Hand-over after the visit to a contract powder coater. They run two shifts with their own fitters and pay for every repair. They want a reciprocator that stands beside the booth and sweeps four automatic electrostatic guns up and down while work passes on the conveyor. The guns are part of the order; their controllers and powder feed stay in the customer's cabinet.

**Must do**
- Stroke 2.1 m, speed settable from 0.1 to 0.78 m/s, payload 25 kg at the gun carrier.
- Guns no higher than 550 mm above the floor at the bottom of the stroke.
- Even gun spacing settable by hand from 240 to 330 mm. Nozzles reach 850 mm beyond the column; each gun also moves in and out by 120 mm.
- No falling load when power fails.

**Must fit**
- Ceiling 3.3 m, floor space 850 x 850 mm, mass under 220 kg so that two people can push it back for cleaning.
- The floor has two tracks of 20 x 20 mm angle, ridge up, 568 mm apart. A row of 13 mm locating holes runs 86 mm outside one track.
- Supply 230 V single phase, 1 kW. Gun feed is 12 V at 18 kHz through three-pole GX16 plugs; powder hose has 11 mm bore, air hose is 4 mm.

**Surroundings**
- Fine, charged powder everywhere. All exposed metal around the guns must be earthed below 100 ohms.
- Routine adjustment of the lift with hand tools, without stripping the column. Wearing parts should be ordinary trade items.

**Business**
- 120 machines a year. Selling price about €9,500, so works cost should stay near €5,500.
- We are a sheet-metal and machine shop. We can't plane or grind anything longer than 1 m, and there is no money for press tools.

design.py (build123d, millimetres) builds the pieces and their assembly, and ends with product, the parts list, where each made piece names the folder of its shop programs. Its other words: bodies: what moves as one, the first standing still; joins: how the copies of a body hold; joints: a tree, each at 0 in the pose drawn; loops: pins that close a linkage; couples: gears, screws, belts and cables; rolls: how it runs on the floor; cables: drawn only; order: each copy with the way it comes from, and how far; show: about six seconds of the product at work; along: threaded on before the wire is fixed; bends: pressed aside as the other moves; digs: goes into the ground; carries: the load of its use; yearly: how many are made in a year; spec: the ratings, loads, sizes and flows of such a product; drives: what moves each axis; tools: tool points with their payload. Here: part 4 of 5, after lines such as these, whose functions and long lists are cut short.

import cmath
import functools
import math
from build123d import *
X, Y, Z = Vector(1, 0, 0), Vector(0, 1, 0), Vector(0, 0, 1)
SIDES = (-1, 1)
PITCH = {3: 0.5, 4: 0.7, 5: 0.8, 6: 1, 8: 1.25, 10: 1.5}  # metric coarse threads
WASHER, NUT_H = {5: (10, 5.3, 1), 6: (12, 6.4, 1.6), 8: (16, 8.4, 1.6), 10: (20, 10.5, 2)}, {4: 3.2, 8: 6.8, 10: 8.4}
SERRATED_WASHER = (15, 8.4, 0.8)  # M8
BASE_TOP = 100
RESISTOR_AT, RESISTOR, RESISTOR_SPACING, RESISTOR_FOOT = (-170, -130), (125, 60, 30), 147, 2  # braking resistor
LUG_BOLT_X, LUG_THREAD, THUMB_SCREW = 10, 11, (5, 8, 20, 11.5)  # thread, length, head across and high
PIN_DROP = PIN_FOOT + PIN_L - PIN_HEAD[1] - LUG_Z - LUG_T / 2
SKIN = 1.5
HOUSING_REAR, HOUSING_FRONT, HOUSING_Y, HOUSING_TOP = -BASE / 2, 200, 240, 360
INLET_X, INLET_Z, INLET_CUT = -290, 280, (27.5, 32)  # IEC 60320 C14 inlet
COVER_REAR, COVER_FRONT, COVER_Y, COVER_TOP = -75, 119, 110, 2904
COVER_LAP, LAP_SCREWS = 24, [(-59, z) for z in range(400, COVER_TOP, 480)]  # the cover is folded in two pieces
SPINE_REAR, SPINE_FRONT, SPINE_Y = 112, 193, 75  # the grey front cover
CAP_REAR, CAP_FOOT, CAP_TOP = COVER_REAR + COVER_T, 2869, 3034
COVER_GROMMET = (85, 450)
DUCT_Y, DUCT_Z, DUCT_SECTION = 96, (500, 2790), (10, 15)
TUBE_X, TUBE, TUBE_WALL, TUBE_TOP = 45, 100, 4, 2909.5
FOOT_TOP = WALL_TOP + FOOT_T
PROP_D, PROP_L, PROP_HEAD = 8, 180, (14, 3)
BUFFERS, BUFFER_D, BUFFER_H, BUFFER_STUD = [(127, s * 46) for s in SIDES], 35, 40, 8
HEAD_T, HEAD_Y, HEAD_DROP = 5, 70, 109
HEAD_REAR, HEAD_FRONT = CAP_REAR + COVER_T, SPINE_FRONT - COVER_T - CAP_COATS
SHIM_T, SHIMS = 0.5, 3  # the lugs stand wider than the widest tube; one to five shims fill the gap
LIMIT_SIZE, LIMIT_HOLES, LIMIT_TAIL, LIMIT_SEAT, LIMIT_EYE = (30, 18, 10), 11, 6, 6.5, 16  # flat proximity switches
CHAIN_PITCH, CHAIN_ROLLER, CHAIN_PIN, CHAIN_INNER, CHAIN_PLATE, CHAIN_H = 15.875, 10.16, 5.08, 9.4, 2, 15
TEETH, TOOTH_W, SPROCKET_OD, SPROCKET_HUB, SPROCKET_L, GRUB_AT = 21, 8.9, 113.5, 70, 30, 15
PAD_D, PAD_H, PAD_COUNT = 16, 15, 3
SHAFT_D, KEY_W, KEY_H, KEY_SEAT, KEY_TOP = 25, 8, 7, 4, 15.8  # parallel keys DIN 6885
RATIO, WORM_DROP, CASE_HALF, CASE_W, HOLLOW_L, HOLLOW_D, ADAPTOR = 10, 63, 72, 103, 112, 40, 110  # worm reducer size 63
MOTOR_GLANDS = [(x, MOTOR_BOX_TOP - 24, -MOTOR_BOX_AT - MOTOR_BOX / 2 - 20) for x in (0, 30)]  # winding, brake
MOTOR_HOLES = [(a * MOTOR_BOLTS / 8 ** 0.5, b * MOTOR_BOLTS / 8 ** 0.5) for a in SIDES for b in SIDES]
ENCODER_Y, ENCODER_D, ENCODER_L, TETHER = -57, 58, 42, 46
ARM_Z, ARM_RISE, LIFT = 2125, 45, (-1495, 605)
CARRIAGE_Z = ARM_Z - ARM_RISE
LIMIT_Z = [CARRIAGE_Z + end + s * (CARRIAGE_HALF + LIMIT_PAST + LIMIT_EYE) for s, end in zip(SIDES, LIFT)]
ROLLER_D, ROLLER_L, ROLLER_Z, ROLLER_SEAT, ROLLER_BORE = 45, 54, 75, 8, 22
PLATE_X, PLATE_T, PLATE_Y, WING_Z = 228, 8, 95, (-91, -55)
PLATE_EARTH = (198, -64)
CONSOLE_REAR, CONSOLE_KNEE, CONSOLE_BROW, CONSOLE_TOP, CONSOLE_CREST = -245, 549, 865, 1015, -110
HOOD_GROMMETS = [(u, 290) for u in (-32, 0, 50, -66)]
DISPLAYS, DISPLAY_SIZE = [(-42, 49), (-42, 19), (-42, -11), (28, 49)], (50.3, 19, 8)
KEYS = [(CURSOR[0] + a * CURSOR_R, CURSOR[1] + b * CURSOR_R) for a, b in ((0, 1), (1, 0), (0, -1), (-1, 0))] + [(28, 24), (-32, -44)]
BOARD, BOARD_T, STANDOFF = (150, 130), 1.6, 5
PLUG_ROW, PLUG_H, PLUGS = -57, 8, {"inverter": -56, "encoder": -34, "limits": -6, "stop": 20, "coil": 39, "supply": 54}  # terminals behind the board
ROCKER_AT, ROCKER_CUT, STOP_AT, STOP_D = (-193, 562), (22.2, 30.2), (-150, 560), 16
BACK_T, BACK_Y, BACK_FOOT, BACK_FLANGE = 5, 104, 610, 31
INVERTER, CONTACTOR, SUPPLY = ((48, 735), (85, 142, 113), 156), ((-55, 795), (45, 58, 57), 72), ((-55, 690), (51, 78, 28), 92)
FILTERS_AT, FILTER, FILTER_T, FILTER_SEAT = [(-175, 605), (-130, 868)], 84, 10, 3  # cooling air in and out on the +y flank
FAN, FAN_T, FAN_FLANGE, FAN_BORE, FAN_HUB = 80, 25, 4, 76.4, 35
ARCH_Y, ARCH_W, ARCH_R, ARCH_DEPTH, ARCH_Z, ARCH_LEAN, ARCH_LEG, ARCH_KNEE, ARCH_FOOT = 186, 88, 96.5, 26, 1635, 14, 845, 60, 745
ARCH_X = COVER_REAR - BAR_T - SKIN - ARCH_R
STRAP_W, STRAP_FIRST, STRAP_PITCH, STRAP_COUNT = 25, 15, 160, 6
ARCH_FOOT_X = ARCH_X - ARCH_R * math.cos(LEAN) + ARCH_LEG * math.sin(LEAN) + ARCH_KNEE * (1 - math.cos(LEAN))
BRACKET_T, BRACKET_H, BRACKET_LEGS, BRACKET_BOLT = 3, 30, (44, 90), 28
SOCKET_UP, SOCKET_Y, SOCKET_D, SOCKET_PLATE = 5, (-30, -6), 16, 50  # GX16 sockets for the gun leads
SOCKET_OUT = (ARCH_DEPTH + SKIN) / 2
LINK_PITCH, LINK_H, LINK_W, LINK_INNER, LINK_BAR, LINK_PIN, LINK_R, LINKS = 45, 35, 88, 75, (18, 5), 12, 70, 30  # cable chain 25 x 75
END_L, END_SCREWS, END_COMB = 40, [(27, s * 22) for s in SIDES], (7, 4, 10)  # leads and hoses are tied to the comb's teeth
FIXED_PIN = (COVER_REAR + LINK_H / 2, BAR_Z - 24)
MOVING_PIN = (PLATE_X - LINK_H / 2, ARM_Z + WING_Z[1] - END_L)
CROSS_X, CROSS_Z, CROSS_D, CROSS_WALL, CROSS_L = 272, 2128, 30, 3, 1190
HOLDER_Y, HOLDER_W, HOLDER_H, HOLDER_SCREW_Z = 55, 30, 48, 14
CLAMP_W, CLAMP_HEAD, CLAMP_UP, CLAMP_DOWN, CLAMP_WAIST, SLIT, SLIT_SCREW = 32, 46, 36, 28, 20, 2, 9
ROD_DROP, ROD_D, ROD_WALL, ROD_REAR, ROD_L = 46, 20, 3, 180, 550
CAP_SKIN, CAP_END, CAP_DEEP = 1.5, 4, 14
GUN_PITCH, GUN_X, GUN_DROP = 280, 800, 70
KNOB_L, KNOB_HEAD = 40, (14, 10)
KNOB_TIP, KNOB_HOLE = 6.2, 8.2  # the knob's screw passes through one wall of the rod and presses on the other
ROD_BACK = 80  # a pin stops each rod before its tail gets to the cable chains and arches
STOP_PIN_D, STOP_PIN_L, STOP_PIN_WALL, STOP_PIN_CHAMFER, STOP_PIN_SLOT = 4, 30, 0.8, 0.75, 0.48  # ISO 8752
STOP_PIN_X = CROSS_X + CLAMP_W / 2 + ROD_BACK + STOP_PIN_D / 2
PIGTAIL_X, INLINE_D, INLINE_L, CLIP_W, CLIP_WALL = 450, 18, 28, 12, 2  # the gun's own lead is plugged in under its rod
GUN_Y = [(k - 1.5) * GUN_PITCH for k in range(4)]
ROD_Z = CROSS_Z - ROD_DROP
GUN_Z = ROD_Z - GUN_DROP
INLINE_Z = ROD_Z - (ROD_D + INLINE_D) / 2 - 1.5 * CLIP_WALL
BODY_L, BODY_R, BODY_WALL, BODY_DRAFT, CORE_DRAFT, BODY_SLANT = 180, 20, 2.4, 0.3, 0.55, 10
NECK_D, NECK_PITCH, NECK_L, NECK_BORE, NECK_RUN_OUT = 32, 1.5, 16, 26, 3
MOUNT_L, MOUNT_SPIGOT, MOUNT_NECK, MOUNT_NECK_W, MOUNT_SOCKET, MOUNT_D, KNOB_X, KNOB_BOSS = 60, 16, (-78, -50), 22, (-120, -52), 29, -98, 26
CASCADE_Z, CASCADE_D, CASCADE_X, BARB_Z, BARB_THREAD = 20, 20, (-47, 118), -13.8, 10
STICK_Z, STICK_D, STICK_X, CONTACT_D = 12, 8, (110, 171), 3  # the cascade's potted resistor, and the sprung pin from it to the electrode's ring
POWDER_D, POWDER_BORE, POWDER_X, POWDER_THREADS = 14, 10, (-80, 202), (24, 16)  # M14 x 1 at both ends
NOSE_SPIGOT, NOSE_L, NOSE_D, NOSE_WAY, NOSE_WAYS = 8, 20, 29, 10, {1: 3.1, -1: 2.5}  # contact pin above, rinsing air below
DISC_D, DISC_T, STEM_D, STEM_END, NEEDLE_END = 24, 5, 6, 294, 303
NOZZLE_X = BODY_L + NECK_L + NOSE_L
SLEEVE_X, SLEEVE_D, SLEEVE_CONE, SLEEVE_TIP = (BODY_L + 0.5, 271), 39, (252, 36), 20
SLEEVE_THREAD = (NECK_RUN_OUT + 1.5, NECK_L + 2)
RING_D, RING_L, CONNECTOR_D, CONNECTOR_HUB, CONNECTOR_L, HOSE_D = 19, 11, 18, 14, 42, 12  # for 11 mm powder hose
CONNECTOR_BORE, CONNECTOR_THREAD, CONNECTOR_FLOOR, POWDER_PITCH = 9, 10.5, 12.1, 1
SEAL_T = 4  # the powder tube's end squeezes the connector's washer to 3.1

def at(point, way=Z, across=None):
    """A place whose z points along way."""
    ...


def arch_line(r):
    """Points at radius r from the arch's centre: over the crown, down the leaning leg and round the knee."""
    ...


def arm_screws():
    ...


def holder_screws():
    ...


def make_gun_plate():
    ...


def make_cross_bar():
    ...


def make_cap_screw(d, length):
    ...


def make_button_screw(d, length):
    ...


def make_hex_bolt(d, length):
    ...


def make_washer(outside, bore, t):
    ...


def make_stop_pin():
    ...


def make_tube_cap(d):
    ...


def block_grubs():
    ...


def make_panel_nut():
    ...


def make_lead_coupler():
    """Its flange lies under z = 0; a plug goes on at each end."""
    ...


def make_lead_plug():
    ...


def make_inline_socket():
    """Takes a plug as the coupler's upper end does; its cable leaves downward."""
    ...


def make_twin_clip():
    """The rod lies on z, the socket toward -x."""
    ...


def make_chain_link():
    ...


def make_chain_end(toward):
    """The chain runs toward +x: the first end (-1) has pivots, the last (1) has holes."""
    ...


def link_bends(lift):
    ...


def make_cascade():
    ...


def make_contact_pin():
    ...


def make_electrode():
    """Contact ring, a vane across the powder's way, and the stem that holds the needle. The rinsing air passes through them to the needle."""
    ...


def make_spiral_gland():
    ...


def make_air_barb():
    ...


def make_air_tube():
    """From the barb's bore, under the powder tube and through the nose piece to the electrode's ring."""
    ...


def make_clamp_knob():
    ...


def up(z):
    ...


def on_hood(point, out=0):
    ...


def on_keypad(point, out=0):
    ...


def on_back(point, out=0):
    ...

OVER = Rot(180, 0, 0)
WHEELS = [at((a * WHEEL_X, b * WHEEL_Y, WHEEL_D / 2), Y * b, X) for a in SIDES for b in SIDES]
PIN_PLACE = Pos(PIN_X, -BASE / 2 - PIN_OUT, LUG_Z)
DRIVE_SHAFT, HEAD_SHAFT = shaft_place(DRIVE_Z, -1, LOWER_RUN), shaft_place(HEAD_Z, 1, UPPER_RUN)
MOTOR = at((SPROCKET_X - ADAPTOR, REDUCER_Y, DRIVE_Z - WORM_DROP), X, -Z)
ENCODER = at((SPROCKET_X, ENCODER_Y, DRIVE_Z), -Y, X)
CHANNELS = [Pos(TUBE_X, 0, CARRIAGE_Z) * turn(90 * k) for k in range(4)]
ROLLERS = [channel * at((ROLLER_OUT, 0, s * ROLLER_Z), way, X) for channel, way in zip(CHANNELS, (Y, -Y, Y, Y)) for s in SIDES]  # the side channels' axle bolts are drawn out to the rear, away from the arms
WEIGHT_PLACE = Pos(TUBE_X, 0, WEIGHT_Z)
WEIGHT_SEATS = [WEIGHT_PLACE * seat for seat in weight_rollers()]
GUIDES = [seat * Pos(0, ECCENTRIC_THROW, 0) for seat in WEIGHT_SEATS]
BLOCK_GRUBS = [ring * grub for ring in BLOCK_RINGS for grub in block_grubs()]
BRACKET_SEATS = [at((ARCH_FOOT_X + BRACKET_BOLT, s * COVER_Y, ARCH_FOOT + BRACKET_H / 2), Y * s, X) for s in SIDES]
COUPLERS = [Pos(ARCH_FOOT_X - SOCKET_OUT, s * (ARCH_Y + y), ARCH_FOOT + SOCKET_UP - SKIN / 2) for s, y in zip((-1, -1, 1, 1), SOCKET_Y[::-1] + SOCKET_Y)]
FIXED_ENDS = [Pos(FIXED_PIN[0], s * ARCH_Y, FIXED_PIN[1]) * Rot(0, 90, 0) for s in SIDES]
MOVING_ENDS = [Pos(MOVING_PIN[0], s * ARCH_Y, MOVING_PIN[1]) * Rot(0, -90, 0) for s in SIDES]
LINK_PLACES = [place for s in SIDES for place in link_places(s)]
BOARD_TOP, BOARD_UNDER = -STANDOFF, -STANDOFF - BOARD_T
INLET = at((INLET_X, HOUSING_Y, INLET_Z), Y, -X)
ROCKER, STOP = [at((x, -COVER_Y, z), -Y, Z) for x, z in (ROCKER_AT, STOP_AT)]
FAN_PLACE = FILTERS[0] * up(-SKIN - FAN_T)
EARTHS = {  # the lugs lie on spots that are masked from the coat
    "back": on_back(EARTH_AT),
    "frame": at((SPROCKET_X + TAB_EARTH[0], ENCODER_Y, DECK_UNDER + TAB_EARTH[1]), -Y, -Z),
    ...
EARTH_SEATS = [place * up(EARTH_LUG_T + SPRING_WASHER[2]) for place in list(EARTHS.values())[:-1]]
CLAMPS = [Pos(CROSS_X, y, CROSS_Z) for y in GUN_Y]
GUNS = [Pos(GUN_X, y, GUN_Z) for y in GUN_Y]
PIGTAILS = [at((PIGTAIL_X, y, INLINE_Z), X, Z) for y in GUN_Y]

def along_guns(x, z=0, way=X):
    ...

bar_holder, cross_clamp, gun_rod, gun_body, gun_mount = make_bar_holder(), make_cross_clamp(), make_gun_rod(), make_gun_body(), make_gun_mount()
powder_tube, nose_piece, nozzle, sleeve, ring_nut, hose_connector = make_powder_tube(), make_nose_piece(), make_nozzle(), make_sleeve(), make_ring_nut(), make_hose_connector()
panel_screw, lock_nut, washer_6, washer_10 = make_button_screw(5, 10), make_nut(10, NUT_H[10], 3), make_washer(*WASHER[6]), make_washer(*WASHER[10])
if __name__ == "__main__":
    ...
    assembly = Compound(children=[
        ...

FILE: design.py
        *[seat * up(BRACKET_T) * washer_6 for seat in BRACKET_SEATS],  # Bracket washer
        *[seat * up(BRACKET_T + WASHER[6][2]) * make_hex_bolt(6, 12) for seat in BRACKET_SEATS],  # Bracket bolt
        *[place * make_lead_coupler() for place in COUPLERS],  # Lead coupler
        *[place * up(SKIN) * make_panel_nut() for place in COUPLERS],  # Coupler nut
        *[place * make_lead_plug() for place in COUPLERS],  # Lead plug
        *[place * make_chain_end(-1) for place in FIXED_ENDS],  # Fixed chain end
        *[place * make_chain_link() for place in LINK_PLACES],  # Chain link
        *[place * make_chain_end(1) for place in MOVING_ENDS],  # Moving chain end
        *[end * Pos(s * x, y, LINK_BAR[1] - LINK_H / 2) * make_button_screw(5, 12) for s, ends in zip(SIDES, (FIXED_ENDS, MOVING_ENDS)) for end in ends for x, y in END_SCREWS],  # Chain end screw

        Pos(PLATE_X, 0, ARM_Z) * make_gun_plate(),  # Gun plate-1
        *[at((PLATE_X + PLATE_T, y, ARM_Z + z), X) * make_cap_screw(5, 20) for y, z in arm_screws()],  # Arm screw
        *[at((CROSS_X, s * HOLDER_Y, CROSS_Z), -Y, X) * bar_holder for s in SIDES],  # Bar holder
        *[at((PLATE_X, y, ARM_Z + z), -X) * make_washer(*SERRATED_WASHER) for y, z in holder_screws()],  # Serrated washer
        *[at((PLATE_X - SERRATED_WASHER[2], y, ARM_Z + z), -X) * make_cap_screw(8, 20) for y, z in holder_screws()],  # Holder screw
        *[Pos(CROSS_X + CROSS_D / 2 + SLIT_SCREW, s * HOLDER_Y, CROSS_Z + HOLDER_H / 2) * make_cap_screw(6, 40) for s in SIDES],  # Holder clamp screw
        at((CROSS_X, -CROSS_L / 2, CROSS_Z), Y) * make_cross_bar(),  # Cross bar-1
        *[at((CROSS_X, s * CROSS_L / 2, CROSS_Z), Y * -s) * make_tube_cap(CROSS_D) for s in SIDES],  # Bar cap
        *[place * cross_clamp for place in CLAMPS],  # Cross clamp
        *[place * at((-CLAMP_HEAD / 2, 0, CROSS_D / 2 + SLIT_SCREW), -X) * make_cap_screw(6, 40) for place in CLAMPS],  # Bar clamp screw
        *[place * at((0, CLAMP_W / 2, -ROD_DROP - ROD_D / 2 - SLIT_SCREW), Y) * make_cap_screw(6, 30) for place in CLAMPS],  # Rod clamp screw
        *[at((ROD_REAR, y, ROD_Z), X, -Z) * gun_rod for y in GUN_Y],  # Gun rod
        *[at((STOP_PIN_X, y + STOP_PIN_L / 2, ROD_Z), Y, Z) * make_stop_pin() for y in GUN_Y],  # Stop pin
        *[at((PIGTAIL_X - 2, y, ROD_Z), X, Z) * make_twin_clip() for y in GUN_Y],  # Twin clip

        *[place * make_inline_socket() for place in PIGTAILS],  # Gun socket
        *[place * make_lead_plug() for place in PIGTAILS],  # Gun plug
        *[at((ROD_REAR, y, ROD_Z), X) * make_tube_cap(ROD_D) for y in GUN_Y],  # Rod cap

        *[gun * gun_mount for gun in GUNS],  # Gun mount
        *[gun * at((KNOB_X, KNOB_L - KNOB_TIP, GUN_DROP), Y) * make_clamp_knob() for gun in GUNS],  # Clamp knob
        *[gun * gun_body for gun in GUNS],  # Gun body
        *[place * make_cascade() for place in along_guns(CASCADE_X[0], CASCADE_Z)],  # Cascade
        *[place * make_contact_pin() for place in along_guns(STICK_X[1], NOSE_WAY)],  # Contact pin
        *[place * powder_tube for place in along_guns(POWDER_X[0])],  # Powder tube
        *[place * nose_piece for place in along_guns(BODY_L + NECK_L)],  # Nose piece
        *[place * make_electrode() for place in along_guns(NOZZLE_X - DISC_T)],  # Electrode
        *[place * nozzle for place in along_guns(NOZZLE_X)],  # Nozzle
        *[place * sleeve for place in along_guns(SLEEVE_X[0])],  # Sleeve
        *[place * ring_nut for place in along_guns(-MOUNT_L, way=-X)],  # Ring nut
        *[place * make_washer(POWDER_D - POWDER_PITCH, CONNECTOR_BORE, SEAL_T) for place in along_guns(-MOUNT_L - RING_L - CONNECTOR_FLOOR)],  # Connector seal
        *[place * hose_connector for place in along_guns(-MOUNT_L - RING_L, way=-X)],  # Hose connector
        *[place * make_spiral_gland() for place in along_guns(-MOUNT_L, CASCADE_Z, -X)],  # Spiral gland
        *[place * make_air_barb() for place in along_guns(-MOUNT_L, BARB_Z, -X)],  # Air barb
        *[gun * make_air_tube() for gun in GUNS],  # Air tube
    ])


# ---------------------------------------------------------------- pieces

GREY, ORANGE, BLACK = "#56666b paint", "#fba01c paint", "#1c1e20 paint"
SHEET, STEEL, ALLOY, ACETAL = "steel DC01", "mild steel S235", "aluminium 6061-T6", "acetal (POM)"


def made(material, finish, *names, **more):
    return {name: {"folder": name.lower().replace(" ", "_"), "material": material, "finish": finish, **more} for name in names}


def standard(code, *names, **more):
    return {name: {"bought": code, **more} for name in names}


def bought(title, *parts):
    """The parts of one unit: name, material, finish, grams and any threads."""
    return {name: {"bought": title, "material": material, "finish": finish, "grams": grams, **({"threads": list(threads)} if threads else {})} for name, material, finish, grams, *threads in parts}


def thread(male, d, start, end, pitch=None):
    start, end = [[0, 0, p] if isinstance(p, (int, float)) else list(p) for p in (start, end)]
    return {"male": male, "d": d, "pitch": pitch or PITCH[d], "from": start, "to": end}


PIECES = {
    **made(STEEL, GREY, "Base tray", "Wheel channel", "Cross beam", "Post", "Deck", "Switch post", "Encoder tab"),
    **made(SHEET, GREY, "Housing wall", "Housing side", "Hood", "Hood cheek", "Housing front", "Access plate", "Front cover", "Cap wall", "Cap back", "Cap lid"),
    **made(SHEET, ORANGE, "Column cover", "Column side", "Cover shoulder", "Console body", "Console top", "Console foot"),
    **made(SHEET, GREY, "Front hatch", folder="column_hatch"),
    **made(SHEET, ORANGE, "Side hatch", "Right hatch", "Back hatch", folder="column_hatch"),
    **made(SHEET, "zinc steel", "Head shim", "Switch flag"),
    **made(SHEET, BLACK, "Arch floor", "Arch cheek", "Arch strap", "Socket plate"),
    **made(STEEL, BLACK, "Arch bar", "Arch bracket"),
    **made(STEEL, GREY, "Guide tube", "Foot plate"),
    **made(STEEL, "zinc steel", "Head plate", "Head lug", "Bearing riser", "Console back", "End washer", "Pin lug", "Prop pin"),
    **made(ALLOY, GREY, "Gun plate", "Keypad bezel"),
    **made(STEEL, GREY, "Roller channel", "Carriage frame", "Carriage arm"),
    **made(STEEL, "blackened steel", "Counterweight", "Chain yoke"),
    **made("steel C45", "blackened steel", "Output shaft", "Head shaft"),
    **made("free-cutting steel 11SMnPb30", "zinc steel", "Inner spacer", "Outer spacer"),
    **made("free-cutting steel 11SMnPb30", "blackened steel", "Locating pin"),
    **made(ACETAL, "white plastic", "Roller", "Tension pad", "Nozzle"),
    **made(ACETAL, "black plastic", "Seal plough"),
    **made("PET", "#a9bac4 plastic", "Keypad film"),
    **made("PET", "clear", "Keypad window"),
    **made("FR4", "green", "Control board"),
    **made(ALLOY, "aluminium", "Bar holder", "Cross clamp", "Cross bar", "Gun rod"),  # left bare, so that the clamps earth them
    **made("ABS", "#fdb515 plastic", "Gun body", threads=[thread(True, NECK_D, (BODY_L + NECK_RUN_OUT, 0, 0), (BODY_L + NECK_L, 0, 0), NECK_PITCH)]),
    **made("PA6-GF30", "black plastic", "Gun mount"),
    **made(ACETAL, "#6d797d plastic", "Sleeve", threads=[thread(False, NECK_D, *SLEEVE_THREAD, NECK_PITCH)]),
    **made(ACETAL, "white plastic", "Powder tube", threads=[thread(True, POWDER_D, 0, POWDER_THREADS[0], POWDER_PITCH), thread(True, POWDER_D, POWDER_X[1] - POWDER_X[0] - POWDER_THREADS[1], POWDER_X[1] - POWDER_X[0], POWDER_PITCH)]),
    **made(ACETAL, "white plastic", "Nose piece", threads=[thread(False, POWDER_D, -NOSE_SPIGOT, POWDER_X[1] - BODY_L - NECK_L + 1, POWDER_PITCH)]),
    **made(ACETAL, "black plastic", "Ring nut", threads=[thread(False, POWDER_D, 0, RING_L, POWDER_PITCH)]),
    **made(ACETAL, "black plastic", "Hose connector", threads=[thread(False, POWDER_D, 0, CONNECTOR_THREAD, POWDER_PITCH)]),

    **bought("IEC brake motor 80 B14, 0.75 kW, 1400 rpm, three-phase 230 V, with 8 N m spring brake and rectifier for switching on the DC side", ("Motor housing", "aluminium", "#3a6ea5 paint", 8360, *[thread(False, 6, (*p, 0), (*p, -12)) for p in MOTOR_HOLES]),
             ("Motor cowl", "mild steel", "#3a6ea5 paint", 480), ("Motor brake", "mild steel", "zinc steel", 1500), ("Motor rotor", "steel C45", "steel", 970)),
    **bought("aluminium-housed braking resistor 200 W, 200 ohm, with leads and thermal cut-out 150 C, normally closed", ("Braking resistor", "aluminium", "aluminium", 450)),
    **bought("worm reducer NMRV063, 10:1, 25 mm hollow shaft, 80 B14 flange", ("Reducer case", "aluminium", "aluminium", 3900),
             ("Worm wheel", "phosphor bronze", "bronze", 1600), ("Worm", "steel", "steel", 700)),
    **bought("sprocket 10A, 21 hardened teeth, bore 25 with keyway", ("Sprocket", "steel C45", "blackened steel", 1070, *[thread(False, 6, way * (SHAFT_D / 2) - Z * GRUB_AT, way * (SPROCKET_HUB / 2) - Z * GRUB_AT) for way in (X, Y)])),
    **bought("roller chain 10A-1 (ISO 606), 161 and 163 pitches with connecting links", ("Roller chain", "steel", "blackened steel", 5250)),
    **bought("pedestal bearing P204 with UC204 insert, 20 mm", ("Pillow block", "cast iron", "green paint", 588),
             ("Pillow block ring", "bearing steel 100Cr6", "bright steel", 72, *[thread(False, 6, grub.position, (grub * up(-4)).position) for grub in block_grubs()])),
    **bought("absolute multi-turn encoder 58 mm, 12 mm hollow shaft with clamp ring, RS-485, 12 V 1 W", ("Encoder", "aluminium", "black paint", 250), ("Encoder shaft", "stainless steel", "stainless steel", 50)),
    **bought("flat inductive proximity switch 30 x 18 x 10, 5 mm, NPN, normally closed, 12 V", ("Limit switch", "ABS", "orange plastic", 30)),
    **bought("V-groove track wheel 80 x 30 on ball bearings, bore 10", ("Track wheel", "steel", "zinc steel", 760), ("Wheel sleeve", "steel", "zinc steel", 105)),
    **bought("rubber buffer 35 x 40, 55 Shore A, stud M8 x 8", ("Buffer", "rubber", "black rubber", 62, thread(True, 8, 0, -BUFFER_STUD))),
    **bought("eccentric bush for guide wheels, 10 x 8, for an M6 screw, 1 mm throw, hexagon 13", ("Eccentric bush", "steel", "zinc steel", 5.7)),
    **bought("round-ended key 8 x 7, 25 long (DIN 6885)", ("Sprocket key", "steel C45", "steel", 10)),
    **bought("round-ended key 8 x 7, 50 long (DIN 6885)", ("Reducer key", "steel C45", "steel", 21)),
    **bought("cable chain 25 x 75, pitch 45, radius 70", ("Chain link", "PA6-GF30", "black plastic", 41), ("Fixed chain end", "PA6-GF30", "black plastic", 33), ("Moving chain end", "PA6-GF30", "black plastic", 32)),
    **bought("clip-on edge seal with steel core for 1 to 2 mm sheet, PTFE-faced EPDM lip 38 x 1.5, 2.53 m", *[(f"{side} slot strip", "rubber EPDM", "black rubber", 369) for side in ("Right", "Left")]),
    **bought("self-adhesive cable duct 15 x 10", ("Cable duct", "PVC", "white plastic", 147)),
    **bought("push-in rubber grommet for a 20 mm hole, 20 x 13, 1.5 mm panel", ("Grommet", "rubber", "black rubber", 1.9)),
    **bought("blind rubber grommet for a 20 mm hole", ("Blind grommet", "rubber", "black rubber", 2.2)),
    **bought("soft cap over tube dia. 30", ("Bar cap", "TPE", "black rubber", 6)),
    **bought("soft cap over tube dia. 20", ("Rod cap", "TPE", "black rubber", 3)),
    **bought("IEC appliance inlet C14, 10 A, with fuse, snap-in, 1.5 mm panel", ("Mains inlet", "PA6", "black plastic", 17)),
    **bought("two-pole mains rocker switch KCD4, 250 V 16 A, snap-in", ("Mains switch", "PA6", "black plastic", 11.6), ("Mains rocker", "PA6", "black plastic", 3.9)),
    **bought("latching stop button 16 mm, red, 1 NC, 3 A", ("Stop switch", "PA6", "black plastic", 8, thread(True, STOP_D, 0, -15, 1)), ("Stop button", "PC", "red plastic", 2)),
    **bought("panel nut M16 x 1", *[(name, "brass", "nickel", 1.4, thread(False, SOCKET_D, 0, 2, 1)) for name in ("Stop nut", "Coupler nut")]),
    **bought("frequency inverter 230 V single phase, 0.75 kW, 4.2 A, RS-485, with brake chopper and relay", ("Inverter", "PC-ABS", "#2b2f33 plastic", 1100)),
    **bought("mini contactor 12 A, 12 V DC coil 2.4 W", ("Contactor", "PA6", "light grey plastic", 220)),
    **bought("enclosed power supply 230 V to 12 V 25 W, with mounting lugs", ("Power supply", "aluminium", "aluminium", 170)),
    **bought("axial fan 80 x 80 x 25, 12 V 2.2 W, 64 m3/h", ("Fan frame", "PBT-GF30", "black plastic", 43.5), ("Fan rotor", "PBT-GF30", "black plastic", 30)),
    **bought("fan filter 80 mm: slatted guard with a G3 mat", ("Fan filter", "ABS", "black plastic", 32)),
    **bought("insulated earth lug for an M4 screw, 2.5 mm2", ("Earth terminal", "copper", "tin", 0.8)),
    **bought("four-digit LED display CC56-12GWA, 14 mm", ("Display", "PC", "#20262a plastic", 9)),
    **bought("tact switch 12 x 12 x 7.3 with round cap", ("Key switch", "PA6", "black plastic", 1.2), ("Key cap", "ABS", "#c9d34a plastic", 0.9)),
    **bought("male-female hexagon standoff M3 x 5 + 4, brass", ("Standoff", "brass", "brass", 1.1, thread(True, 3, 0, -4), thread(False, 3, STANDOFF, STANDOFF - 4))),
    **bought("GX16-3 bulkhead coupler, 7 A", ("Lead coupler", "zinc", "blackened steel", 13, thread(True, SOCKET_D, 0, 11.5, 1))),
    **bought("GX16-3 cable plug with screwed ring, 7 A", ("Lead plug", "zinc", "blackened steel", 24, thread(False, SOCKET_D, 4.5, 11.5, 1))),
    **bought("GX16-3 cable plug with screwed ring, nickel plated, 7 A", ("Gun plug", "zinc", "nickel", 24, thread(False, SOCKET_D, 4.5, 11.5, 1))),
    **bought("GX16-3 in-line socket with cable clamp, 7 A", ("Gun socket", "zinc", "nickel", 22, thread(True, SOCKET_D, 0, 11.5, 1))),
    **bought("twin pipe clip 20 and 18 mm, nylon", ("Twin clip", "PA6", "black plastic", 2.5)),
    **bought("potted high-voltage cascade with 150 Mohm resistor stick, 12 V 18 kHz in, 100 kV 150 uA out", ("Cascade", "bakelite", "black plastic", 116)),
    **bought("sprung contact pin 3 x 42 in an insulating sleeve, 40 fitted, 2 N", ("Contact pin", "brass", "nickel", 1.4)),
    **bought("vented electrode holder with needle and contact ring", ("Electrode", "PTFE", "#2a2a2a plastic", 7)),
    **bought("silicone sealing washer 13 x 9 x 4", ("Connector seal", "silicone", "black rubber", 0.3)),
    **bought("spiral cable gland M12 x 1.5", ("Spiral gland", "PA6", "black plastic", 6, thread(True, 12, 0, -8, 1.5))),
    **bought("nylon hose barb M5, long thread, for 4 mm air hose", ("Air barb", "PA6", "black plastic", 0.45, thread(True, 5, 0, -BARB_THREAD))),
    **bought("polyurethane air tube 2.5 x 1.6", ("Air tube", "TPU", "blue plastic", 0.9)),
    **bought("knurled screw M8 x 40, steel, head 14", ("Clamp knob", "steel", "blackened steel", 26, thread(True, 8, 0, -KNOB_L))),
    **bought("knurled thumb screw M5 x 8, with collar, head 20 x 11.5", ("Thumb screw", "stainless steel 303", "stainless steel", 15.2, thread(True, 5, 0, -THUMB_SCREW[1]))),
    **bought("slotted spring pin ISO 8752 4 x 30, heavy duty, 11.24 kN", ("Stop pin", "spring steel", "blackened steel", 1.77)),

    # Screws that have no lock nut or spring washer go in with medium thread glue, but for those of covers and clamps.
    **bought("hex flange bolt M8 x 16, class 8.8, zinc plated, DIN 6921", ("Reducer bolt", "steel", "zinc steel", 15.9, thread(True, 8, -2.5, -16))),
    **bought("spring lock washer M4, DIN 127 B, 4.1 x 7.6 x 0.9", ("Earth washer", "steel", "zinc steel", 0.2)),
    **bought("serrated lock washer M8, DIN 6798 A, 8.4 x 15 x 0.8", ("Serrated washer", "spring steel", "zinc steel", 0.6)),
    **standard("BEARING 6000", "Roller inner ring", "Roller outer ring", "Guide inner ring", "Guide outer ring"),
    **standard("ISO7380 M5x6", "Service screw", "Flag screw", finish="blackened steel"),
    **standard("ISO7380 M5x10", "Lid screw", "Front screw", "Resistor screw", "Hatch screw", "Lap screw", "Tab screw", "Head screw", "Back screw", "Lip screw", "Crest screw", finish="blackened steel"),
    **standard("ISO7380 M5x12", "Chain end screw", finish="blackened steel"),
    **standard("ISO7380 M6x16", "Arch bar screw", finish="blackened steel"),
    **standard("ISO7380 M4x6", "Tether screw", "Bezel screw", "Earth screw"),
    **standard("ISO7380 M4x8", "Bonding screw"),
    **standard("ISO7380 M4x10", "Earth bolt"),
    **standard("ISO7380 M4x16", "Filter screw"),
    **standard("ISO7380 M3x5", "Board screw"),
    **standard("ISO4762 M3x10", "Limit screw"),
    **standard("ISO4762 M3x12", "Plough screw"),
    **standard("ISO4762 M4x8", "Unit screw"),
    **standard("ISO4762 M5x12", "Head lug screw"),
    **standard("ISO4762 M5x20", "Arm screw"),
    **standard("ISO4762 M6x20", "Guide screw"),
    **standard("ISO4762 M6x30", "Rod clamp screw"),
    **standard("ISO4762 M6x40", "Holder clamp screw", "Bar clamp screw"),
    **standard("ISO4762 M8x20", "Holder screw"),
    **standard("ISO4017 M6x12", "Housing bolt", "Bracket bolt", "Lug bolt"),
    **standard("ISO4017 M6x16", "Motor bolt"),
    **standard("ISO4017 M8x25", "Foot bolt"),
    **standard("ISO4017 M8x40", "Hanger bolt"),
    **standard("ISO4017 M8x120", "Tension bolt"),
    **standard("ISO4017 M10x25", "End bolt"),
    **standard("ISO4017 M10x30", "Block bolt"),
    **standard("ISO4017 M10x90", "Wheel bolt"),
    **standard("ISO4017 M10x110", "Axle bolt"),
    **standard("ISO4026 M5x20", "Adjuster"),
    **standard("ISO4026 M6x4", "Block grub screw"),
    **standard("ISO4026 M6x16", "Sprocket screw"),
    **standard("ISO4035 M5", "Adjuster nut"),
    **standard("ISO4035 M8", "Jam nut"),
    **standard("ISO4032 M8", "Tension nut"),
    **standard("ISO7040 M10", "Wheel nut", "Axle nut"),
    **standard("ISO7040 M8", "Hanger nut"),
    **standard("ISO10511 M4", "Earth nut", "Filter nut"),
    **standard("ISO7089 M5", "Head lug washer"),
    **standard("ISO7089 M6", "Housing washer", "Bracket washer"),
    **standard("ISO7089 M10", "Block washer"),
    **standard("ISO7089 M8", "Pad washer", "Foot washer"),
    **standard("CLINCH M5", "Tray nut", "Hatch nut", "Hood nut", "Back nut", "Lap nut", "Service nut"),
    **standard("CLINCH M6", "Housing nut", "Arch nut"),
}


# ---------------------------------------------------------------- bodies, joins and joints

def copies(name, last, first=1):
    return [f"{name}-{k}" for k in range(first, last + 1)]


def nth(k, *names):
    return [f"{name}-{k}" for name in names]


def join(how, these, those):
    """Each of these with the one of those that it falls to, in order."""
    return [[a, those[k * len(those) // len(these)], how] for k, a in enumerate(these)]


def hinge(name, on, place, **more):
    return {"name": name, "type": "hinge", "on": on, "moves": name, "at": list(place.position), "axis": list(Plane(place).z_dir), **more}


def slide(name, on, point, way, travel, moves=None, **more):
    return {"name": name, "type": "slide", "on": on, "moves": moves or name, "at": list(point), "axis": list(way), "range": list(travel), **more}


def counted(items):
    return enumerate(items, 1)


COLUMN, STRIPS = nth(1, "Column cover", "Column side"), nth(1, "Right slot strip", "Left slot strip")
GUN_PARTS = ("Gun rod", "Rod cap", "Stop pin", "Twin clip", "Gun socket", "Gun plug", "Gun mount", "Clamp knob", "Gun body", "Cascade", "Contact pin", "Powder tube", "Nose piece", "Electrode", "Nozzle", "Sleeve",
             "Ring nut", "Connector seal", "Hose connector", "Spiral gland", "Air barb", "Air tube")
BODIES = {
    "frame": ["Base tray-1"],
    "carriage": [*copies("Roller channel", 4), *copies("Carriage frame", 2), *copies("Carriage arm", 2), *copies("Inner spacer", 8), *copies("Roller inner ring", 16), *copies("Outer spacer", 16),
                 *copies("Axle bolt", 8), *copies("Axle nut", 8), *copies("Adjuster", 16), *copies("Adjuster nut", 16), *copies("Chain yoke", 2), *copies("Hanger bolt", 2), *copies("Hanger nut", 2),
                 *copies("Tension bolt", 2), *copies("Tension nut", 2), *copies("Jam nut", 2), *copies("Pad washer", 4), *copies("Tension pad", 2 * PAD_COUNT),
                 *copies("Seal plough", 4), *copies("Plough screw", 8), "Switch flag-1", *copies("Flag screw", 2), *copies("Serrated washer", 4),
                 "Gun plate-1", *nth(3, "Earth terminal", "Earth washer"), "Bonding screw-1", *copies("Arm screw", 6), *copies("Bar holder", 2), *copies("Holder screw", 4),
                 *copies("Holder clamp screw", 2), "Cross bar-1", *copies("Bar cap", 2), *copies("Moving chain end", 2), *copies("Chain end screw", 8, 5)],
    "counterweight": ["Counterweight-1", *copies("Guide inner ring", 8), *copies("Eccentric bush", 8), *copies("Guide screw", 8)],
    "drive sprocket": [*nth(1, "Output shaft", "Worm wheel", "Reducer key", "End washer", "End bolt", "Sprocket key", "Sprocket", "Encoder shaft"), *copies("Sprocket screw", 2)],
    "head sprocket": ["Head shaft-1", *nth(2, "Sprocket key", "Sprocket"), *copies("Sprocket screw", 4, 3), *copies("Pillow block ring", 2), *copies("Block grub screw", 4)],
    "motor": nth(1, "Motor rotor", "Worm"),
    "fan": ["Fan rotor-1"],
    "locating pin": ["Locating pin-1"],
    "mains switch": ["Mains rocker-1"],
    "stop": ["Stop button-1"],
    **{f"wheel {k}": nth(k, "Track wheel") for k, _ in counted(WHEELS)},
    **{f"roller {k}": [f"Roller-{k}", *copies("Roller outer ring", 2 * k, 2 * k - 1)] for k, _ in counted(ROLLERS)},
    **{f"guide {k}": nth(k, "Guide outer ring") for k, _ in counted(WEIGHT_SEATS)},
    **{f"clamp {k}": nth(k, "Cross clamp", "Bar clamp screw", "Rod clamp screw") for k, _ in counted(GUNS)},
    **{f"gun {k}": nth(k, *GUN_PARTS) for k, _ in counted(GUNS)},
    **{f"link {k}": nth(k, "Chain link") for k, _ in counted(LINK_PLACES)},
}

JOINS = [
    *join("weld", copies("Wheel channel", 2) + copies("Cross beam", 2) + copies("Post", 4), ["Base tray-1"]),
    *join("weld", copies("Cross beam", 2) * 2, copies("Wheel channel", 2)),
    *join("weld", copies("Post", 4) + nth(1, "Switch post", "Encoder tab"), ["Deck-1"]),
    ["Guide tube-1", "Foot plate-1", "weld"], ["Prop pin-1", "Deck-1", "rests"],
    *join("weld", copies("Head lug", 2) + copies("Bearing riser", 2), ["Head plate-1"]),
    *join("weld", copies("Roller channel", 4) * 2, copies("Carriage frame", 2)),
    *join("weld", copies("Carriage arm", 2), ["Roller channel-4", "Roller channel-2"]), *join("weld", copies("Carriage arm", 2), ["Carriage frame-2"]),
    *join("weld", copies("Hood cheek", 2) + nth(1, "Housing wall", "Housing side"), ["Hood-1"]), ["Housing side-1", "Housing wall-1", "weld"],
    *join("weld", copies("Cover shoulder", 2), COLUMN),
    *join("weld", ["Cap wall-1", "Cap lid-1"], ["Cap back-1"]), ["Cap lid-1", "Cap wall-1", "weld"],
    *join("weld", nth(1, "Console top", "Console foot"), ["Console body-1"]),
    *[j for name, count in (("Arch cheek", 4), ("Arch bracket", 2), ("Socket plate", 2)) for j in join("weld", copies(name, count), copies("Arch floor", 2))],
    *[j for first in (1, 2) for j in join("weld", copies("Arch strap", 2 * STRAP_COUNT), copies("Arch cheek", 4, first)[::2])],
    *join("weld", copies("Arch floor", 2), ["Arch bar-1"]),
    *join("press", copies("Hatch nut", 8), nth(1, "Housing wall", "Housing side")),
    *join("press", copies("Service nut", 8), nth(1, "Front cover", "Column side")),
    *join("press", copies("Service nut", 16, 9), ["Column cover-1"]),
    *join("press", copies("Tray nut", 4) + copies("Housing nut", 4), ["Base tray-1"]),
    *join("press", copies("Hood nut", 2), ["Hood-1"]),
    *join("press", copies("Back nut", 4) + copies("Lap nut", len(LAP_SCREWS)) + copies("Arch nut", 3), ["Column cover-1"]), ["Arch nut-4", "Column side-1", "press"],
    *join("press", copies("Roller outer ring", 16), copies("Roller", 8)),
    *join("press", copies("Bar cap", 2), ["Cross bar-1"]),
    *join("press", copies("Rod cap", 4), copies("Gun rod", 4)), *join("press", copies("Stop pin", 4), copies("Gun rod", 4)),
    *join("clamp", copies("Twin clip", 4), copies("Gun rod", 4)), *join("clamp", copies("Twin clip", 4), copies("Gun socket", 4)),
    *join("clamp", copies("Bar holder", 2), ["Cross bar-1"]),
    ["Encoder shaft-1", "Output shaft-1", "clamp"],
    *join("clamp", STRIPS, COLUMN), ["Cable duct-1", "Column cover-1", "glue"],
    *join("glue", copies("Cascade", 4), copies("Gun mount", 4)), *join("glue", copies("Air tube", 4), copies("Air barb", 4)), ["Keypad film-1", "Keypad bezel-1", "glue"], ["Keypad window-1", "Keypad film-1", "glue"],
    *join("solder", copies("Display", len(DISPLAYS)) + copies("Key switch", len(KEYS)), ["Control board-1"]),
    *join("snap", copies("Grommet", 4), ["Hood-1"]), ["Grommet-5", "Column cover-1", "snap"], ["Blind grommet-1", "Column side-1", "snap"],
    ["Mains inlet-1", "Housing side-1", "snap"], ["Mains switch-1", "Console body-1", "snap"],
]

# A gun slides along the cross bar until its knob meets the next gun, its rod the gun plate, or its clamp the bar's cap.
TO_NEXT = GUN_PITCH + KNOB_TIP - KNOB_L - KNOB_HEAD[1] - MOUNT_D / 2
TO_PLATE, TO_END = GUN_Y[2] - ROD_D / 2 - PLATE_Y, CROSS_L / 2 - CAP_DEEP - CLAMP_W / 2 - GUN_Y[3]
SPACING = [(-TO_END, TO_NEXT), (-TO_NEXT, TO_PLATE), (-TO_PLATE, TO_NEXT), (-TO_NEXT, TO_END)]
REACH = (-ROD_BACK, CROSS_X - CLAMP_W / 2 - ROD_REAR - CAP_DEEP)
LINK_BEND = math.ceil(math.degrees(LINK_PITCH / LINK_R))

JOINTS = [
    slide("lift", "frame", (TUBE_X, 0, CARRIAGE_Z), Z, LIFT, "carriage"),
    slide("counterweight", "frame", WEIGHT_PLACE.position, Z, (-LIFT[1], -LIFT[0])),
    hinge("drive sprocket", "frame", DRIVE_SHAFT),
    hinge("head sprocket", "frame", HEAD_SHAFT),
    hinge("motor", "frame", MOTOR),
    hinge("fan", "frame", FAN_PLACE),
    slide("locating pin", "frame", PIN_PLACE.position, Z, (-PIN_DROP, 0), comes_out=True, holds_by=["Thumb screw-1", "Locating pin-1"]),
    hinge("mains switch", "frame", ROCKER * at((0, 0, 1.1), Y), range=[0, 16], holds_by=["Mains rocker-1", "Mains switch-1"]),
    slide("stop", "frame", STOP.position, Y, (0, 2.5), holds_by=["Stop button-1", "Stop switch-1"]),
    *[hinge(f"wheel {k}", "frame", place) for k, place in counted(WHEELS)],
    *[hinge(f"roller {k}", "carriage", place) for k, place in counted(ROLLERS)],
    *[hinge(f"guide {k}", "counterweight", place) for k, place in counted(GUIDES)],
    *[slide(f"spacing {k}", "carriage", place.position, Y, SPACING[k - 1], f"clamp {k}", holds_by=[f"Cross clamp-{k}", "Cross bar-1"]) for k, place in counted(CLAMPS)],
    *[slide(f"reach {k}", f"clamp {k}", (CROSS_X, y, ROD_Z), X, REACH, f"gun {k}", type="turn-slide", holds_by=nth(k, "Cross clamp", "Gun rod")) for k, y in counted(GUN_Y)],
    *[hinge(f"link {k}", f"link {k - 1}" if (k - 1) % LINKS else "frame", at(place.position, Y), range=[bend - LINK_BEND, bend], limp=True)
      for k, (place, bend) in counted(zip(LINK_PLACES, link_bends(0) * 2))],
]

COUPLES = [
    {"follows": "drive sprocket", "drive": "lift", "ratio": -360 / (TEETH * CHAIN_PITCH), "between": ["Sprocket-1", "Chain yoke-1"], "belt": "Roller chain-1"},
    {"follows": "head sprocket", "drive": "drive sprocket", "between": ["Sprocket-2", "Sprocket-1"], "belt": "Roller chain-1"},
    {"follows": "counterweight", "drive": "lift", "ratio": -1, "between": ["Counterweight-1", "Chain yoke-2"], "belt": "Roller chain-1"},
    {"follows": "motor", "drive": "drive sprocket", "ratio": RATIO, "between": ["Worm-1", "Worm wheel-1"], "unit": True},
    *[{"follows": f"roller {k}", "drive": "lift", "between": [f"Roller-{k}", "Guide tube-1"], "friction": True} for k, _ in counted(ROLLERS)],
]


# ---------------------------------------------------------------- cables

def stretch(body, d, *corners):
    """Points along straight runs from corner to corner, each corner rounded."""
    points = [Vector(p) for p in corners]
    through = []
    for k, (a, b) in enumerate(zip(points, points[1:])):
        way, room = (b - a).normalized(), min(5 * d, 0.48 * (b - a).length)
        through += [[body, list(p), list(way)] for p in (a + way * room * (k > 0), b - way * room * (k < len(points) - 2))]
    return through


def wire(d, colour, *corners):
    return {"d": d, "finish": f"{colour} plastic", "through": stretch("frame", d, *corners)}


def lead_out(place, point, length):
    """From a terminal at point straight out along the place's z."""
    return [(place * Pos(point) * up(z)).position for z in (0, length)]


def through_hood(k, across=0, along=0):
    """Upward through a grommet of the hood."""
    return [on_hood((HOOD_GROMMETS[k][0] + across, HOOD_GROMMETS[k][1] + along), z).position for z in (-45, 35)]


def terminal(unit, end, across, out, length=28):
    """From a terminal in a unit's lower (-1) or upper (1) end straight away from it."""
    return [(on_back(unit[0], out) * Pos(across, end * (unit[1][1] / 2 + more), 0)).position for more in (0, length)]


def plug(name, across=0):
    """From a terminal behind the board, and round to where the cables run down behind the console's face."""
    points = lead_out(on_keypad((PLUGS[name] + across, PLUG_ROW), BOARD_UNDER) * OVER, (0, 0, PLUG_H), 32 - PLUG_H)
    return points + [Vector(LOOM_X, points[0].Y, CONSOLE_BROW - 40)]


def to_arch_foot(y):
    """From the carriage through a cable chain, over its arch and down the leg."""
    side, through = (y > 0) * 2 - 1, []
    for n in range(LINKS, 0, -1):
        link = n + LINKS * (side > 0)
        place = LINK_PLACES[link - 1]
        through.append([f"link {link}", list((place * Pos(LINK_PITCH / 2, y - side * ARCH_Y, 0)).position), list(-Plane(place).x_dir)])
    through.append(["frame", [FIXED_PIN[0], y, FIXED_PIN[1] + END_L / 2], list(Z)])
    for a in range(20, 200, 29):
        through.append(["frame", list(Vector(ARCH_X, y, ARCH_Z) + X.rotate(Axis.Y, -a) * (ARCH_R + SOCKET_OUT)), list(Z.rotate(Axis.Y, -a))])
    knee, rising = arch_line(ARCH_R + SOCKET_OUT)[3], Z.rotate(Axis.Y, -ARCH_LEAN)
    return through + [["frame", list(Vector(ARCH_X + knee.X, y, ARCH_Z + knee.Y) + rising * 120), list(-rising)]]


def gun_lines(k):
    """The gun's own short lead, and the flexing cable from the socket under its rod to the arch's foot."""
    y, coupler, gland = GUN_Y[k - 1], COUPLERS[k - 1].position, GUN_X - MOUNT_L - 52
    pigtail = stretch(f"gun {k}", 5, (GUN_X + CASCADE_X[0], y, GUN_Z + CASCADE_Z), (gland - 40, y, GUN_Z + CASCADE_Z), (gland - 140, y, INLINE_Z), (PIGTAIL_X + 40, y, INLINE_Z))
    beside = y + math.copysign(CLAMP_W - 4, coupler.Y - y)
    lead = stretch(f"gun {k}", 5, (PIGTAIL_X - INLINE_L, y, INLINE_Z), (PIGTAIL_X - INLINE_L - 12, y, INLINE_Z))
    lead += stretch(f"clamp {k}", 5, (CROSS_X + 45, beside, INLINE_Z), (CROSS_X - 15, beside, ROD_Z + 14))
    lead += stretch("carriage", 5, (MOVING_PIN[0], coupler.Y, MOVING_PIN[1] + END_L + 8), (MOVING_PIN[0], coupler.Y, MOVING_PIN[1] + 10))
    lead += to_arch_foot(coupler.Y) + [["frame", list(coupler + Z * 40), list(-Z)]]
    return [{"d": 5, "finish": "light grey plastic", "through": through} for through in (pigtail, lead)]


def from_lug(name, length=18):
    return [(EARTHS[name] * Pos(0, -18.3 - more, 2.45)).position for more in (0, length)]


def carriage_bond():
    lug, (y, foot) = from_lug("carriage", 16), (PLATE_EARTH[0], ARCH_FOOT_X - SOCKET_OUT)
    through = stretch("carriage", 2.8, *lug, (MOVING_PIN[0], y, lug[1].Z), (MOVING_PIN[0], y, lug[1].Z - 18))
    through += to_arch_foot(y)[1:] + stretch("frame", 2.8, (foot, y, ARCH_FOOT + 20), (foot, y, ARCH_FOOT - 30), *from_lug("outside", 24)[::-1])
    return {"d": 2.8, "finish": "green plastic", "through": through}


LOOM_X, LOOM_Z = CONSOLE_REAR + 30, BACK_FOOT
BRAKE_TAIL = terminal(INVERTER, -1, -28, 70, 50)
INLET_EARTH = lead_out(INLET * OVER, (0, -7, 32), 24)
LIMIT_X = HEAD_REAR + HEAD_T + LIMIT_SIZE[2] / 2
DUCT_X = CAP_REAR + DUCT_SECTION[0] / 2


def from_inlet(x, y, across):
    out = lead_out(INLET * OVER, (x, -y, 32), 40)
    return [*out, (out[0].X, -across, HOUSING_TOP - 30 + 2 * y), *through_hood(1, across)]


def to_housing_earth(y=INLET_EARTH[1].Y):
    lug = from_lug("housing")
    return [(lug[1].X, y, lug[1].Z), *lug[::-1]]


def to_motor(k):
    """From under the hood into a gland of the terminal box."""
    gland = lead_out(MOTOR * Pos(MOTOR_GLANDS[k]) * OVER, (0, 0, 0), 40 + 15 * k)
    return [(gland[1].X, gland[1].Y, HOUSING_TOP + 20), *gland[::-1]]


def to_resistor(y):
    lead = [(RESISTOR_AT[0] - RESISTOR[0] / 2 - more, RESISTOR_AT[1] + y, BASE_TOP + RESISTOR[2] / 2) for more in (45, 0)]
    return [(*lead[0][:2], HOUSING_TOP - 30), *lead]


def from_limit(across):
    """From inside the column out through its grommet and up through the hood."""
    y, z = COVER_GROMMET
    return [(COVER_REAR + 24, y + across, z), (COVER_REAR - 45, y + across, z), (COVER_REAR - 25, -HOOD_GROMMETS[2][0] + 30, z + 20 + across), *through_hood(2, 2.2 * across), (LOOM_X, -PLUGS["limits"] - 2 * across, LOOM_Z), *plug("limits", 2 * across)[::-1]]


def mains_wires():
    wires = []
    for s, colour in zip(SIDES, ("brown", "blue")):
        switch_in, switch_out = [lead_out(ROCKER * OVER, (x, 5.5 * s, 26), 22) for x in (0, 10)]
        supply, contactor = terminal(SUPPLY, -1, 11.4 + 3.8 * s, 12), terminal(CONTACTOR, -1, 12.75 + 4.25 * s, 38, 20)
        contactor_out, inverter = terminal(CONTACTOR, 1, 12.75 + 4.25 * s, 38), terminal(INVERTER, -1, 26 + 5 * s, 90)
        wires += [wire(2.8, colour, *from_inlet(7 * s, 3, 3.5 * s), *switch_in[::-1]),
                  wire(2.8, colour, *switch_out, *supply[::-1]),
                  wire(2.8, colour, *supply, supply[1] - X * 34, contactor[1] - X * 8, contactor[0]),
                  wire(2.8, colour, *contactor_out, (-150, -14 + 3 * s, contactor_out[1].Z), (-150, -14 + 3 * s, inverter[1].Z), *inverter[::-1])]
    return wires

# 230 V 10 A: fused inlet, two-pole mains switch, then the 12 V supply and, through the contactor, the inverter.
# Earth: from the inlet to a bolt in the housing, on to screws of their own in frame, console back, console and carriage. The console's bolt also takes the booth's earth strap.
# Motor: 3 x 230 V in delta, 3.3 A, from the inverter (4.2 A, 6.3 A peak) by a screened 4 x 1 mm2 cable. The inverter's chopper burns what the load gives back in the resistor (2 A).
# Brake: 230 V 25 W from the inverter's input terminals through its relay; a third pole of the contactor breaks the DC side of its rectifier, by a 4 x 0.5 mm2 cable. The worm can run back, so it closes at rest too.
# 12 V 2.1 A from the supply: control board 0.15 A, encoder 0.1 A, two limit switches, contactor coil 0.2 A, fan 0.18 A.
# Stop circuit, wired without the processor: stop button, the resistor's thermal cut-out and one relay for each limit switch lie in series with a self-holding relay, which feeds the contactor's coil.
# Any of them cuts inverter and brake within 40 ms, and only the start key brings them back. While the release key is held the limit relays are bridged, to drive off a switch.
# The processor senses both limits and the run relay, can drop it by a transistor, and sets speed and direction over RS-485.
# Encoder: RS-485 and 12 V by a 5 x 0.34 mm2 cable. Limit switches: normally closed, each to its relay by a 3 x 0.14 mm2 cable. Thermal cut-out and fan: 2 x 0.25 mm2 each.
# The gun bars are earthed from the gun plate through serrated washers, the holder screws and their bare clamps; each gun's 3 x 0.5 mm2 lead has an earth core too, clamped to the shells of the plug and socket under its rod.
# Guns: 12 V 18 kHz, 1 A each, from their controllers in a cabinet of their own, through the couplers at the arches' feet.
# The powder and air hoses come with that cabinet, and are laid beside the leads on site.
CABLES = [
    *mains_wires(),
    wire(2.8, "green", *INLET_EARTH, *to_housing_earth()),
    wire(2.8, "green", *from_lug("frame", 335), *to_housing_earth(HOUSING_Y - 40)),
    wire(2.8, "green", *from_lug("back"), *through_hood(1)[::-1], (INLET_X, 0, HOUSING_TOP - 16), *to_housing_earth()),
    wire(2.8, "green", *from_lug("back"), *terminal(INVERTER, -1, 8, 90, 44)[::-1]),
    wire(2.8, "green", *from_lug("back"), *terminal(SUPPLY, -1, 0, 12, 34)[::-1]),
    wire(2.8, "green", *from_lug("back", 28), *from_lug("console")[::-1]),
    carriage_bond(),
    wire(8, "black", *terminal(INVERTER, -1, -12, 90, 70), *through_hood(0)[::-1], *to_motor(0)),
    wire(6, "black", *BRAKE_TAIL, *through_hood(3, -2.6)[::-1], *to_motor(1)),
    wire(2, "black", *terminal(CONTACTOR, -1, 0, 38, 14), (-200, -55, 745), (-200, -55, BRAKE_TAIL[1].Z), BRAKE_TAIL[1]),
    wire(2, "black", *terminal(CONTACTOR, 1, 0, 38, 20), (-204, -55, 835), (-204, -55, BRAKE_TAIL[1].Z), BRAKE_TAIL[1]),
    wire(5, "white", *terminal(INVERTER, -1, -20, 70, 50), *through_hood(3, 3.2)[::-1], *to_resistor(20)),
    wire(3, "white", *plug("stop", 4), (LOOM_X, -PLUGS["stop"] - 4, LOOM_Z), *through_hood(2, 0, -4.8)[::-1], *to_resistor(-20)),
    wire(3, "black", *lead_out(FAN_PLACE * at((0, -FAN / 2, 2), -Y), (0, 0, 0), 14), (FILTERS_AT[0][0] - 15, 0, FILTERS_AT[0][1] - 30), *terminal(SUPPLY, -1, -19, 12, 40)[::-1]),
    wire(4, "red", *terminal(SUPPLY, -1, -11.4, 12, 22), (LOOM_X, -PLUGS["supply"], LOOM_Z + 20), *plug("supply")[::-1]),
    wire(4, "grey", *plug("inverter"), (LOOM_X, -PLUGS["inverter"], LOOM_Z + 20), *terminal(INVERTER, -1, -26, 100, 34)[::-1]),
    wire(2, "red", *plug("stop", -6), (LOOM_X, -PLUGS["stop"] + 6, LOOM_Z - 20), *lead_out(STOP * OVER, (4, 0, 33), 16)[::-1]),
    wire(2, "red", *plug("stop", -2), (LOOM_X, -PLUGS["stop"] + 2, LOOM_Z - 30), *lead_out(STOP * OVER, (-4, 0, 33), 22)[::-1]),
    wire(2, "red", *plug("coil", 2), (LOOM_X, -PLUGS["coil"] - 2, 750), *terminal(CONTACTOR, -1, -8.5, 38, 20)[::-1]),
    wire(2, "black", *terminal(CONTACTOR, 1, -8.5, 38, 16), *plug("coil", -2)[1::-1]),
    wire(6, "grey", *lead_out(ENCODER * at((0, 0, ENCODER_L - 10), -X), (0, 0, ENCODER_D / 2 + 14), 190), *through_hood(2), (LOOM_X, -PLUGS["encoder"], LOOM_Z + 20), *plug("encoder")[::-1]),
    wire(3, "black", (LIMIT_X, 0, LIMIT_Z[0] - LIMIT_TAIL), (LIMIT_X, 0, FOOT_TOP + 20), (LIMIT_X, 65, FOOT_TOP + 20), (COVER_REAR + 24, COVER_GROMMET[0] - 2.2, FOOT_TOP + 45), *from_limit(-2.2)),
    wire(3, "black", (LIMIT_X, 0, LIMIT_Z[1] + LIMIT_TAIL), (LIMIT_X, 0, CAP_FOOT), (LIMIT_X, SPINE_Y + 5, CAP_FOOT - 8), (DUCT_X, DUCT_Y, CAP_FOOT - 20), (DUCT_X, DUCT_Y, DUCT_Z[0] - 14), *from_limit(2.2)),
    *[cable for k, _ in counted(GUNS) for cable in gun_lines(k)],
]


# ---------------------------------------------------------------- assembly and show

def put(names, way=None, travel=0, *further):
    """A step: what is put, and the way it comes from; further moves lead on from there."""
    names = [names] if isinstance(names, str) else list(names)
    if further:
        return {"put": names, "path": [list(way * travel)] + [list(move) for move in further]}
    return {"put": names, "from": list(way), "travel": travel} if way else {"put": names}


def group(name, *steps):
    return {"group": name, "steps": list(steps)}


def by_side(name, count, way, travel, *further):
    """Copies that come from -way and +way in turn."""
    return [put(copies(name, count, first)[::2], way * s, travel, *further) for first, s in counted(SIDES)]


def fit_sprocket(k, shaft):
    plane = Plane(shaft)
    return [put(f"Sprocket-{k}", -Y, 95), put(f"Sprocket screw-{2 * k - 1}", plane.x_dir, 25), put(f"Sprocket screw-{2 * k}", plane.y_dir, 25)]


def fit_roller(k, place):
    out, axis = Plane(place).x_dir, Plane(place).z_dir
    ends = [(2 * k - 1, axis), (2 * k, -axis)]
    return [group(f"roller {k}", put(f"Roller-{k}"), put(f"Inner spacer-{k}", axis, ROLLER_L), *[put(nth(n, "Roller inner ring", "Roller outer ring"), way, 10) for n, way in ends]),
            *[put(f"Outer spacer-{n}", -way, 25, out * 45) for n, way in ends], put(f"@roller {k}", out, 60), put(f"Axle nut-{k}", out, 45), put(f"Axle bolt-{k}", -axis, 115)]


def fit_earth(k, screw):
    way = Plane(EARTH_SEATS[k - 1]).z_dir
    return [put(name, way, 10) for name in (*nth(k, "Earth terminal", "Earth washer"), screw)]


def fit_gun(k):
    front = [("Air tube", 15), ("Cascade", 70), ("Gun body", 220), ("Nose piece", 26)]
    return [group(f"gun {k}", put(f"Gun mount-{k}"), put(nth(k, "Spiral gland", "Air barb"), -X, 12), *[put(f"{name}-{k}", X, travel) for name, travel in front], put(f"Powder tube-{k}", -X, 290), put(f"Ring nut-{k}", -X, 25),
                  put(f"Connector seal-{k}", -X, 8), put(f"Hose connector-{k}", -X, 15), put(f"Contact pin-{k}", X, 48), put(f"Electrode-{k}", X, 10), put(f"Nozzle-{k}", X, 90), put(f"Sleeve-{k}", X, 125)),
            put(f"@gun {k}", X, 55)]


ORDER = [
    put("Base tray-1"), put(copies("Tray nut", 4) + copies("Housing nut", 4), -Z, 100), put(copies("Wheel channel", 2), -Z, 100), put(copies("Cross beam", 2), -Z, 100), put(copies("Post", 4), Z, 20), put("Deck-1", Z, 20),
    put("Switch post-1", Z, 20), put("Encoder tab-1", -Z, 20),
    *[put(nth(k, "Track wheel", "Wheel sleeve"), -Z, 90) for k, _ in counted(WHEELS)], put(copies("Wheel nut", 4), -Z, 60), *by_side("Wheel bolt", 4, -Y, 95),
    put("Pin lug-1", -Y, 20), put(copies("Lug bolt", 2), Y, 13, -Z * 60), put("Locating pin-1", Z, 35), put("Thumb screw-1", X, 10),
    put("Limit switch-1", X, 20), put(copies("Limit screw", 2), X, 16), put("Braking resistor-1", Z, 20), put(copies("Resistor screw", 2), Z, 40), *fit_earth(2, "Earth screw-2"),

    group("drive",
          put(nth(1, "Reducer case", "Worm wheel", "Worm")),
          group("output shaft", put("Output shaft-1"), put(nth(1, "Reducer key", "Sprocket key"), Plane(DRIVE_SHAFT).x_dir, 10)), put("@output shaft", -Y, 115),
          put("End washer-1", Y, 10), put("End bolt-1", Y, 27), *fit_sprocket(1, DRIVE_SHAFT)),
    put("@drive", X, 520), *[put(f"Reducer bolt-{k}", -Z, 17, Y * side * 20) for k, side in counted(SIDES * 2)], put(nth(1, "Encoder", "Encoder shaft"), -Y, 42), put("Tether screw-1", -Y, 8),
    put(nth(1, "Motor housing", "Motor cowl", "Motor brake", "Motor rotor"), -X, 45), *[put(copies("Motor bolt", 4, first)[::2], X, 17, Y * side * 50) for first, side in counted(SIDES)],
    put(copies("Buffer", 2), Z, 12), put("Prop pin-1", Z, PROP_L),

    group("guide tube", put("Foot plate-1"), put("Guide tube-1", Z, 20)),
    put("@guide tube", Z, 60), put(copies("Foot washer", 4), Z, 10), put(copies("Foot bolt", 4), Z, 28),
    group("carriage",
          put("Carriage frame-1"), put(copies("Roller channel", 4), Z, 20), put("Carriage frame-2", Z, 20), put(copies("Carriage arm", 2), X, 20),
          *[step for k, place in counted(ROLLERS) for step in fit_roller(k, place)],
          *[put(copies(name, 4 * k, 4 * k - 3), Plane(place).x_dir, travel) for name, travel in (("Adjuster", 28), ("Adjuster nut", 8)) for k, place in counted(CHANNELS)],
          put("Switch flag-1", -X, 10), put(copies("Flag screw", 2), -X, 8),
          *[put(names, Z * s, 45) for k, s in counted(SIDES) for names in (copies("Seal plough", 2 * k, 2 * k - 1), copies("Plough screw", 4 * k, 4 * k - 3))],
          put("Chain yoke-2", Z, 10), put(copies("Hanger bolt", 2), Z, 42), put(copies("Hanger nut", 2), -Z, 24),
          group("tensioner", put("Chain yoke-1"), put(copies("Tension bolt", 2), -Z, 122)), put("@tensioner", -Z, 80),
          *[put(copies(name, last, last - 1), Z, 75, X * 30) for name, last in (("Pad washer", 2), *[("Tension pad", 2 * k + 2) for k in range(PAD_COUNT)], ("Pad washer", 4), ("Tension nut", 2), ("Jam nut", 2))]),
    put("@carriage", Z, 965),
    group("counterweight",
          put("Counterweight-1"),
          *[put(names, Plane(seat).z_dir, 20) for k, seat in counted(WEIGHT_SEATS) for names in (nth(k, "Guide inner ring", "Guide outer ring"), f"Eccentric bush-{k}", f"Guide screw-{k}")]),
    put("@counterweight", Z, 1960),
    group("head",
          put("Head plate-1"), put(copies("Head lug", 2), -Z, 20), put(copies("Bearing riser", 2), Z, 20), put("Limit switch-2", X, 20), put(copies("Limit screw", 4, 3), X, 16), put(copies("Buffer", 4, 3), -Z, 12),
          group("head shaft", put("Head shaft-1"), put("Sprocket key-2", Plane(HEAD_SHAFT).x_dir, 10), *fit_sprocket(2, HEAD_SHAFT),
                *[put(nth(k, "Pillow block", "Pillow block ring"), Y * s, 40) for k, s in counted(SIDES)],
                *[put(f"Block grub screw-{k}", Plane(place).z_dir, 6) for k, place in counted(BLOCK_GRUBS)]),
          put("@head shaft", Z, 20), put(copies("Block washer", 4), Z, 10), put(copies("Block bolt", 4), Z, 32)),
    put("@head", Z, 100), *[put(shim, -Z, 20) for shim in copies("Head shim", SHIMS)], *[put(copies(name, last, last - 2), Y * side, 12) for name in ("Head lug washer", "Head lug screw") for last, side in zip((3, 6), SIDES)],
    {"put": ["Roller chain-1"], "in_place": "threaded"},

    put("Housing front-1", X, 290), put(copies("Lid screw", 4) + copies("Front screw", 2), Z, 12),
    group("front cover", put("Front cover-1"), put(copies("Service nut", 4), -X, 8)), put("@front cover", X, 130), put(copies("Tab screw", 4, 3), Z, 12), put(copies("Head screw", 6, 5), X, 12),
    group("column cover",
          put("Column cover-1"), put("Cover shoulder-1", Z, 10), put(copies("Back nut", 4) + copies("Arch nut", 2) + copies("Service nut", 16, 13), X, 8), put(["Arch nut-3", *copies("Service nut", 12, 9)], Y, 8), put(copies("Lap nut", len(LAP_SCREWS)), -Y, 8),
          put("Grommet-5", -X, 10), put("Cable duct-1", X, 20), put(STRIPS[0], Y, 15)),
    put("@column cover", -Y, 30, -X * 230),
    group("column side", put("Column side-1"), put("Cover shoulder-2", Z, 10), put(["Arch nut-4", *copies("Service nut", 8, 5)], -Y, 8), put("Blind grommet-1", Y, 10), put(STRIPS[1], -Y, 15)),
    put("@column side", Y, 60), put(copies("Lap screw", len(LAP_SCREWS)), Y, 12), put(copies("Tab screw", 2), Z, 12),
    put("Front hatch-1", X, 10), put(copies("Service screw", 4), X, 8), put("Side hatch-1", Y, 10), put(copies("Service screw", 8, 5), Y, 8),
    put("Right hatch-1", -Y, 10), put(copies("Service screw", 12, 9), -Y, 8), put("Back hatch-1", -X, 10), put(copies("Service screw", 16, 13), -X, 8),
    group("cap", put("Cap wall-1"), put("Cap back-1", -Y, 160), put("Cap lid-1", Z, 10)), put("@cap", Z, 160), put(copies("Head screw", 2), -X, 12), put(copies("Head screw", 4, 3), X, 12),
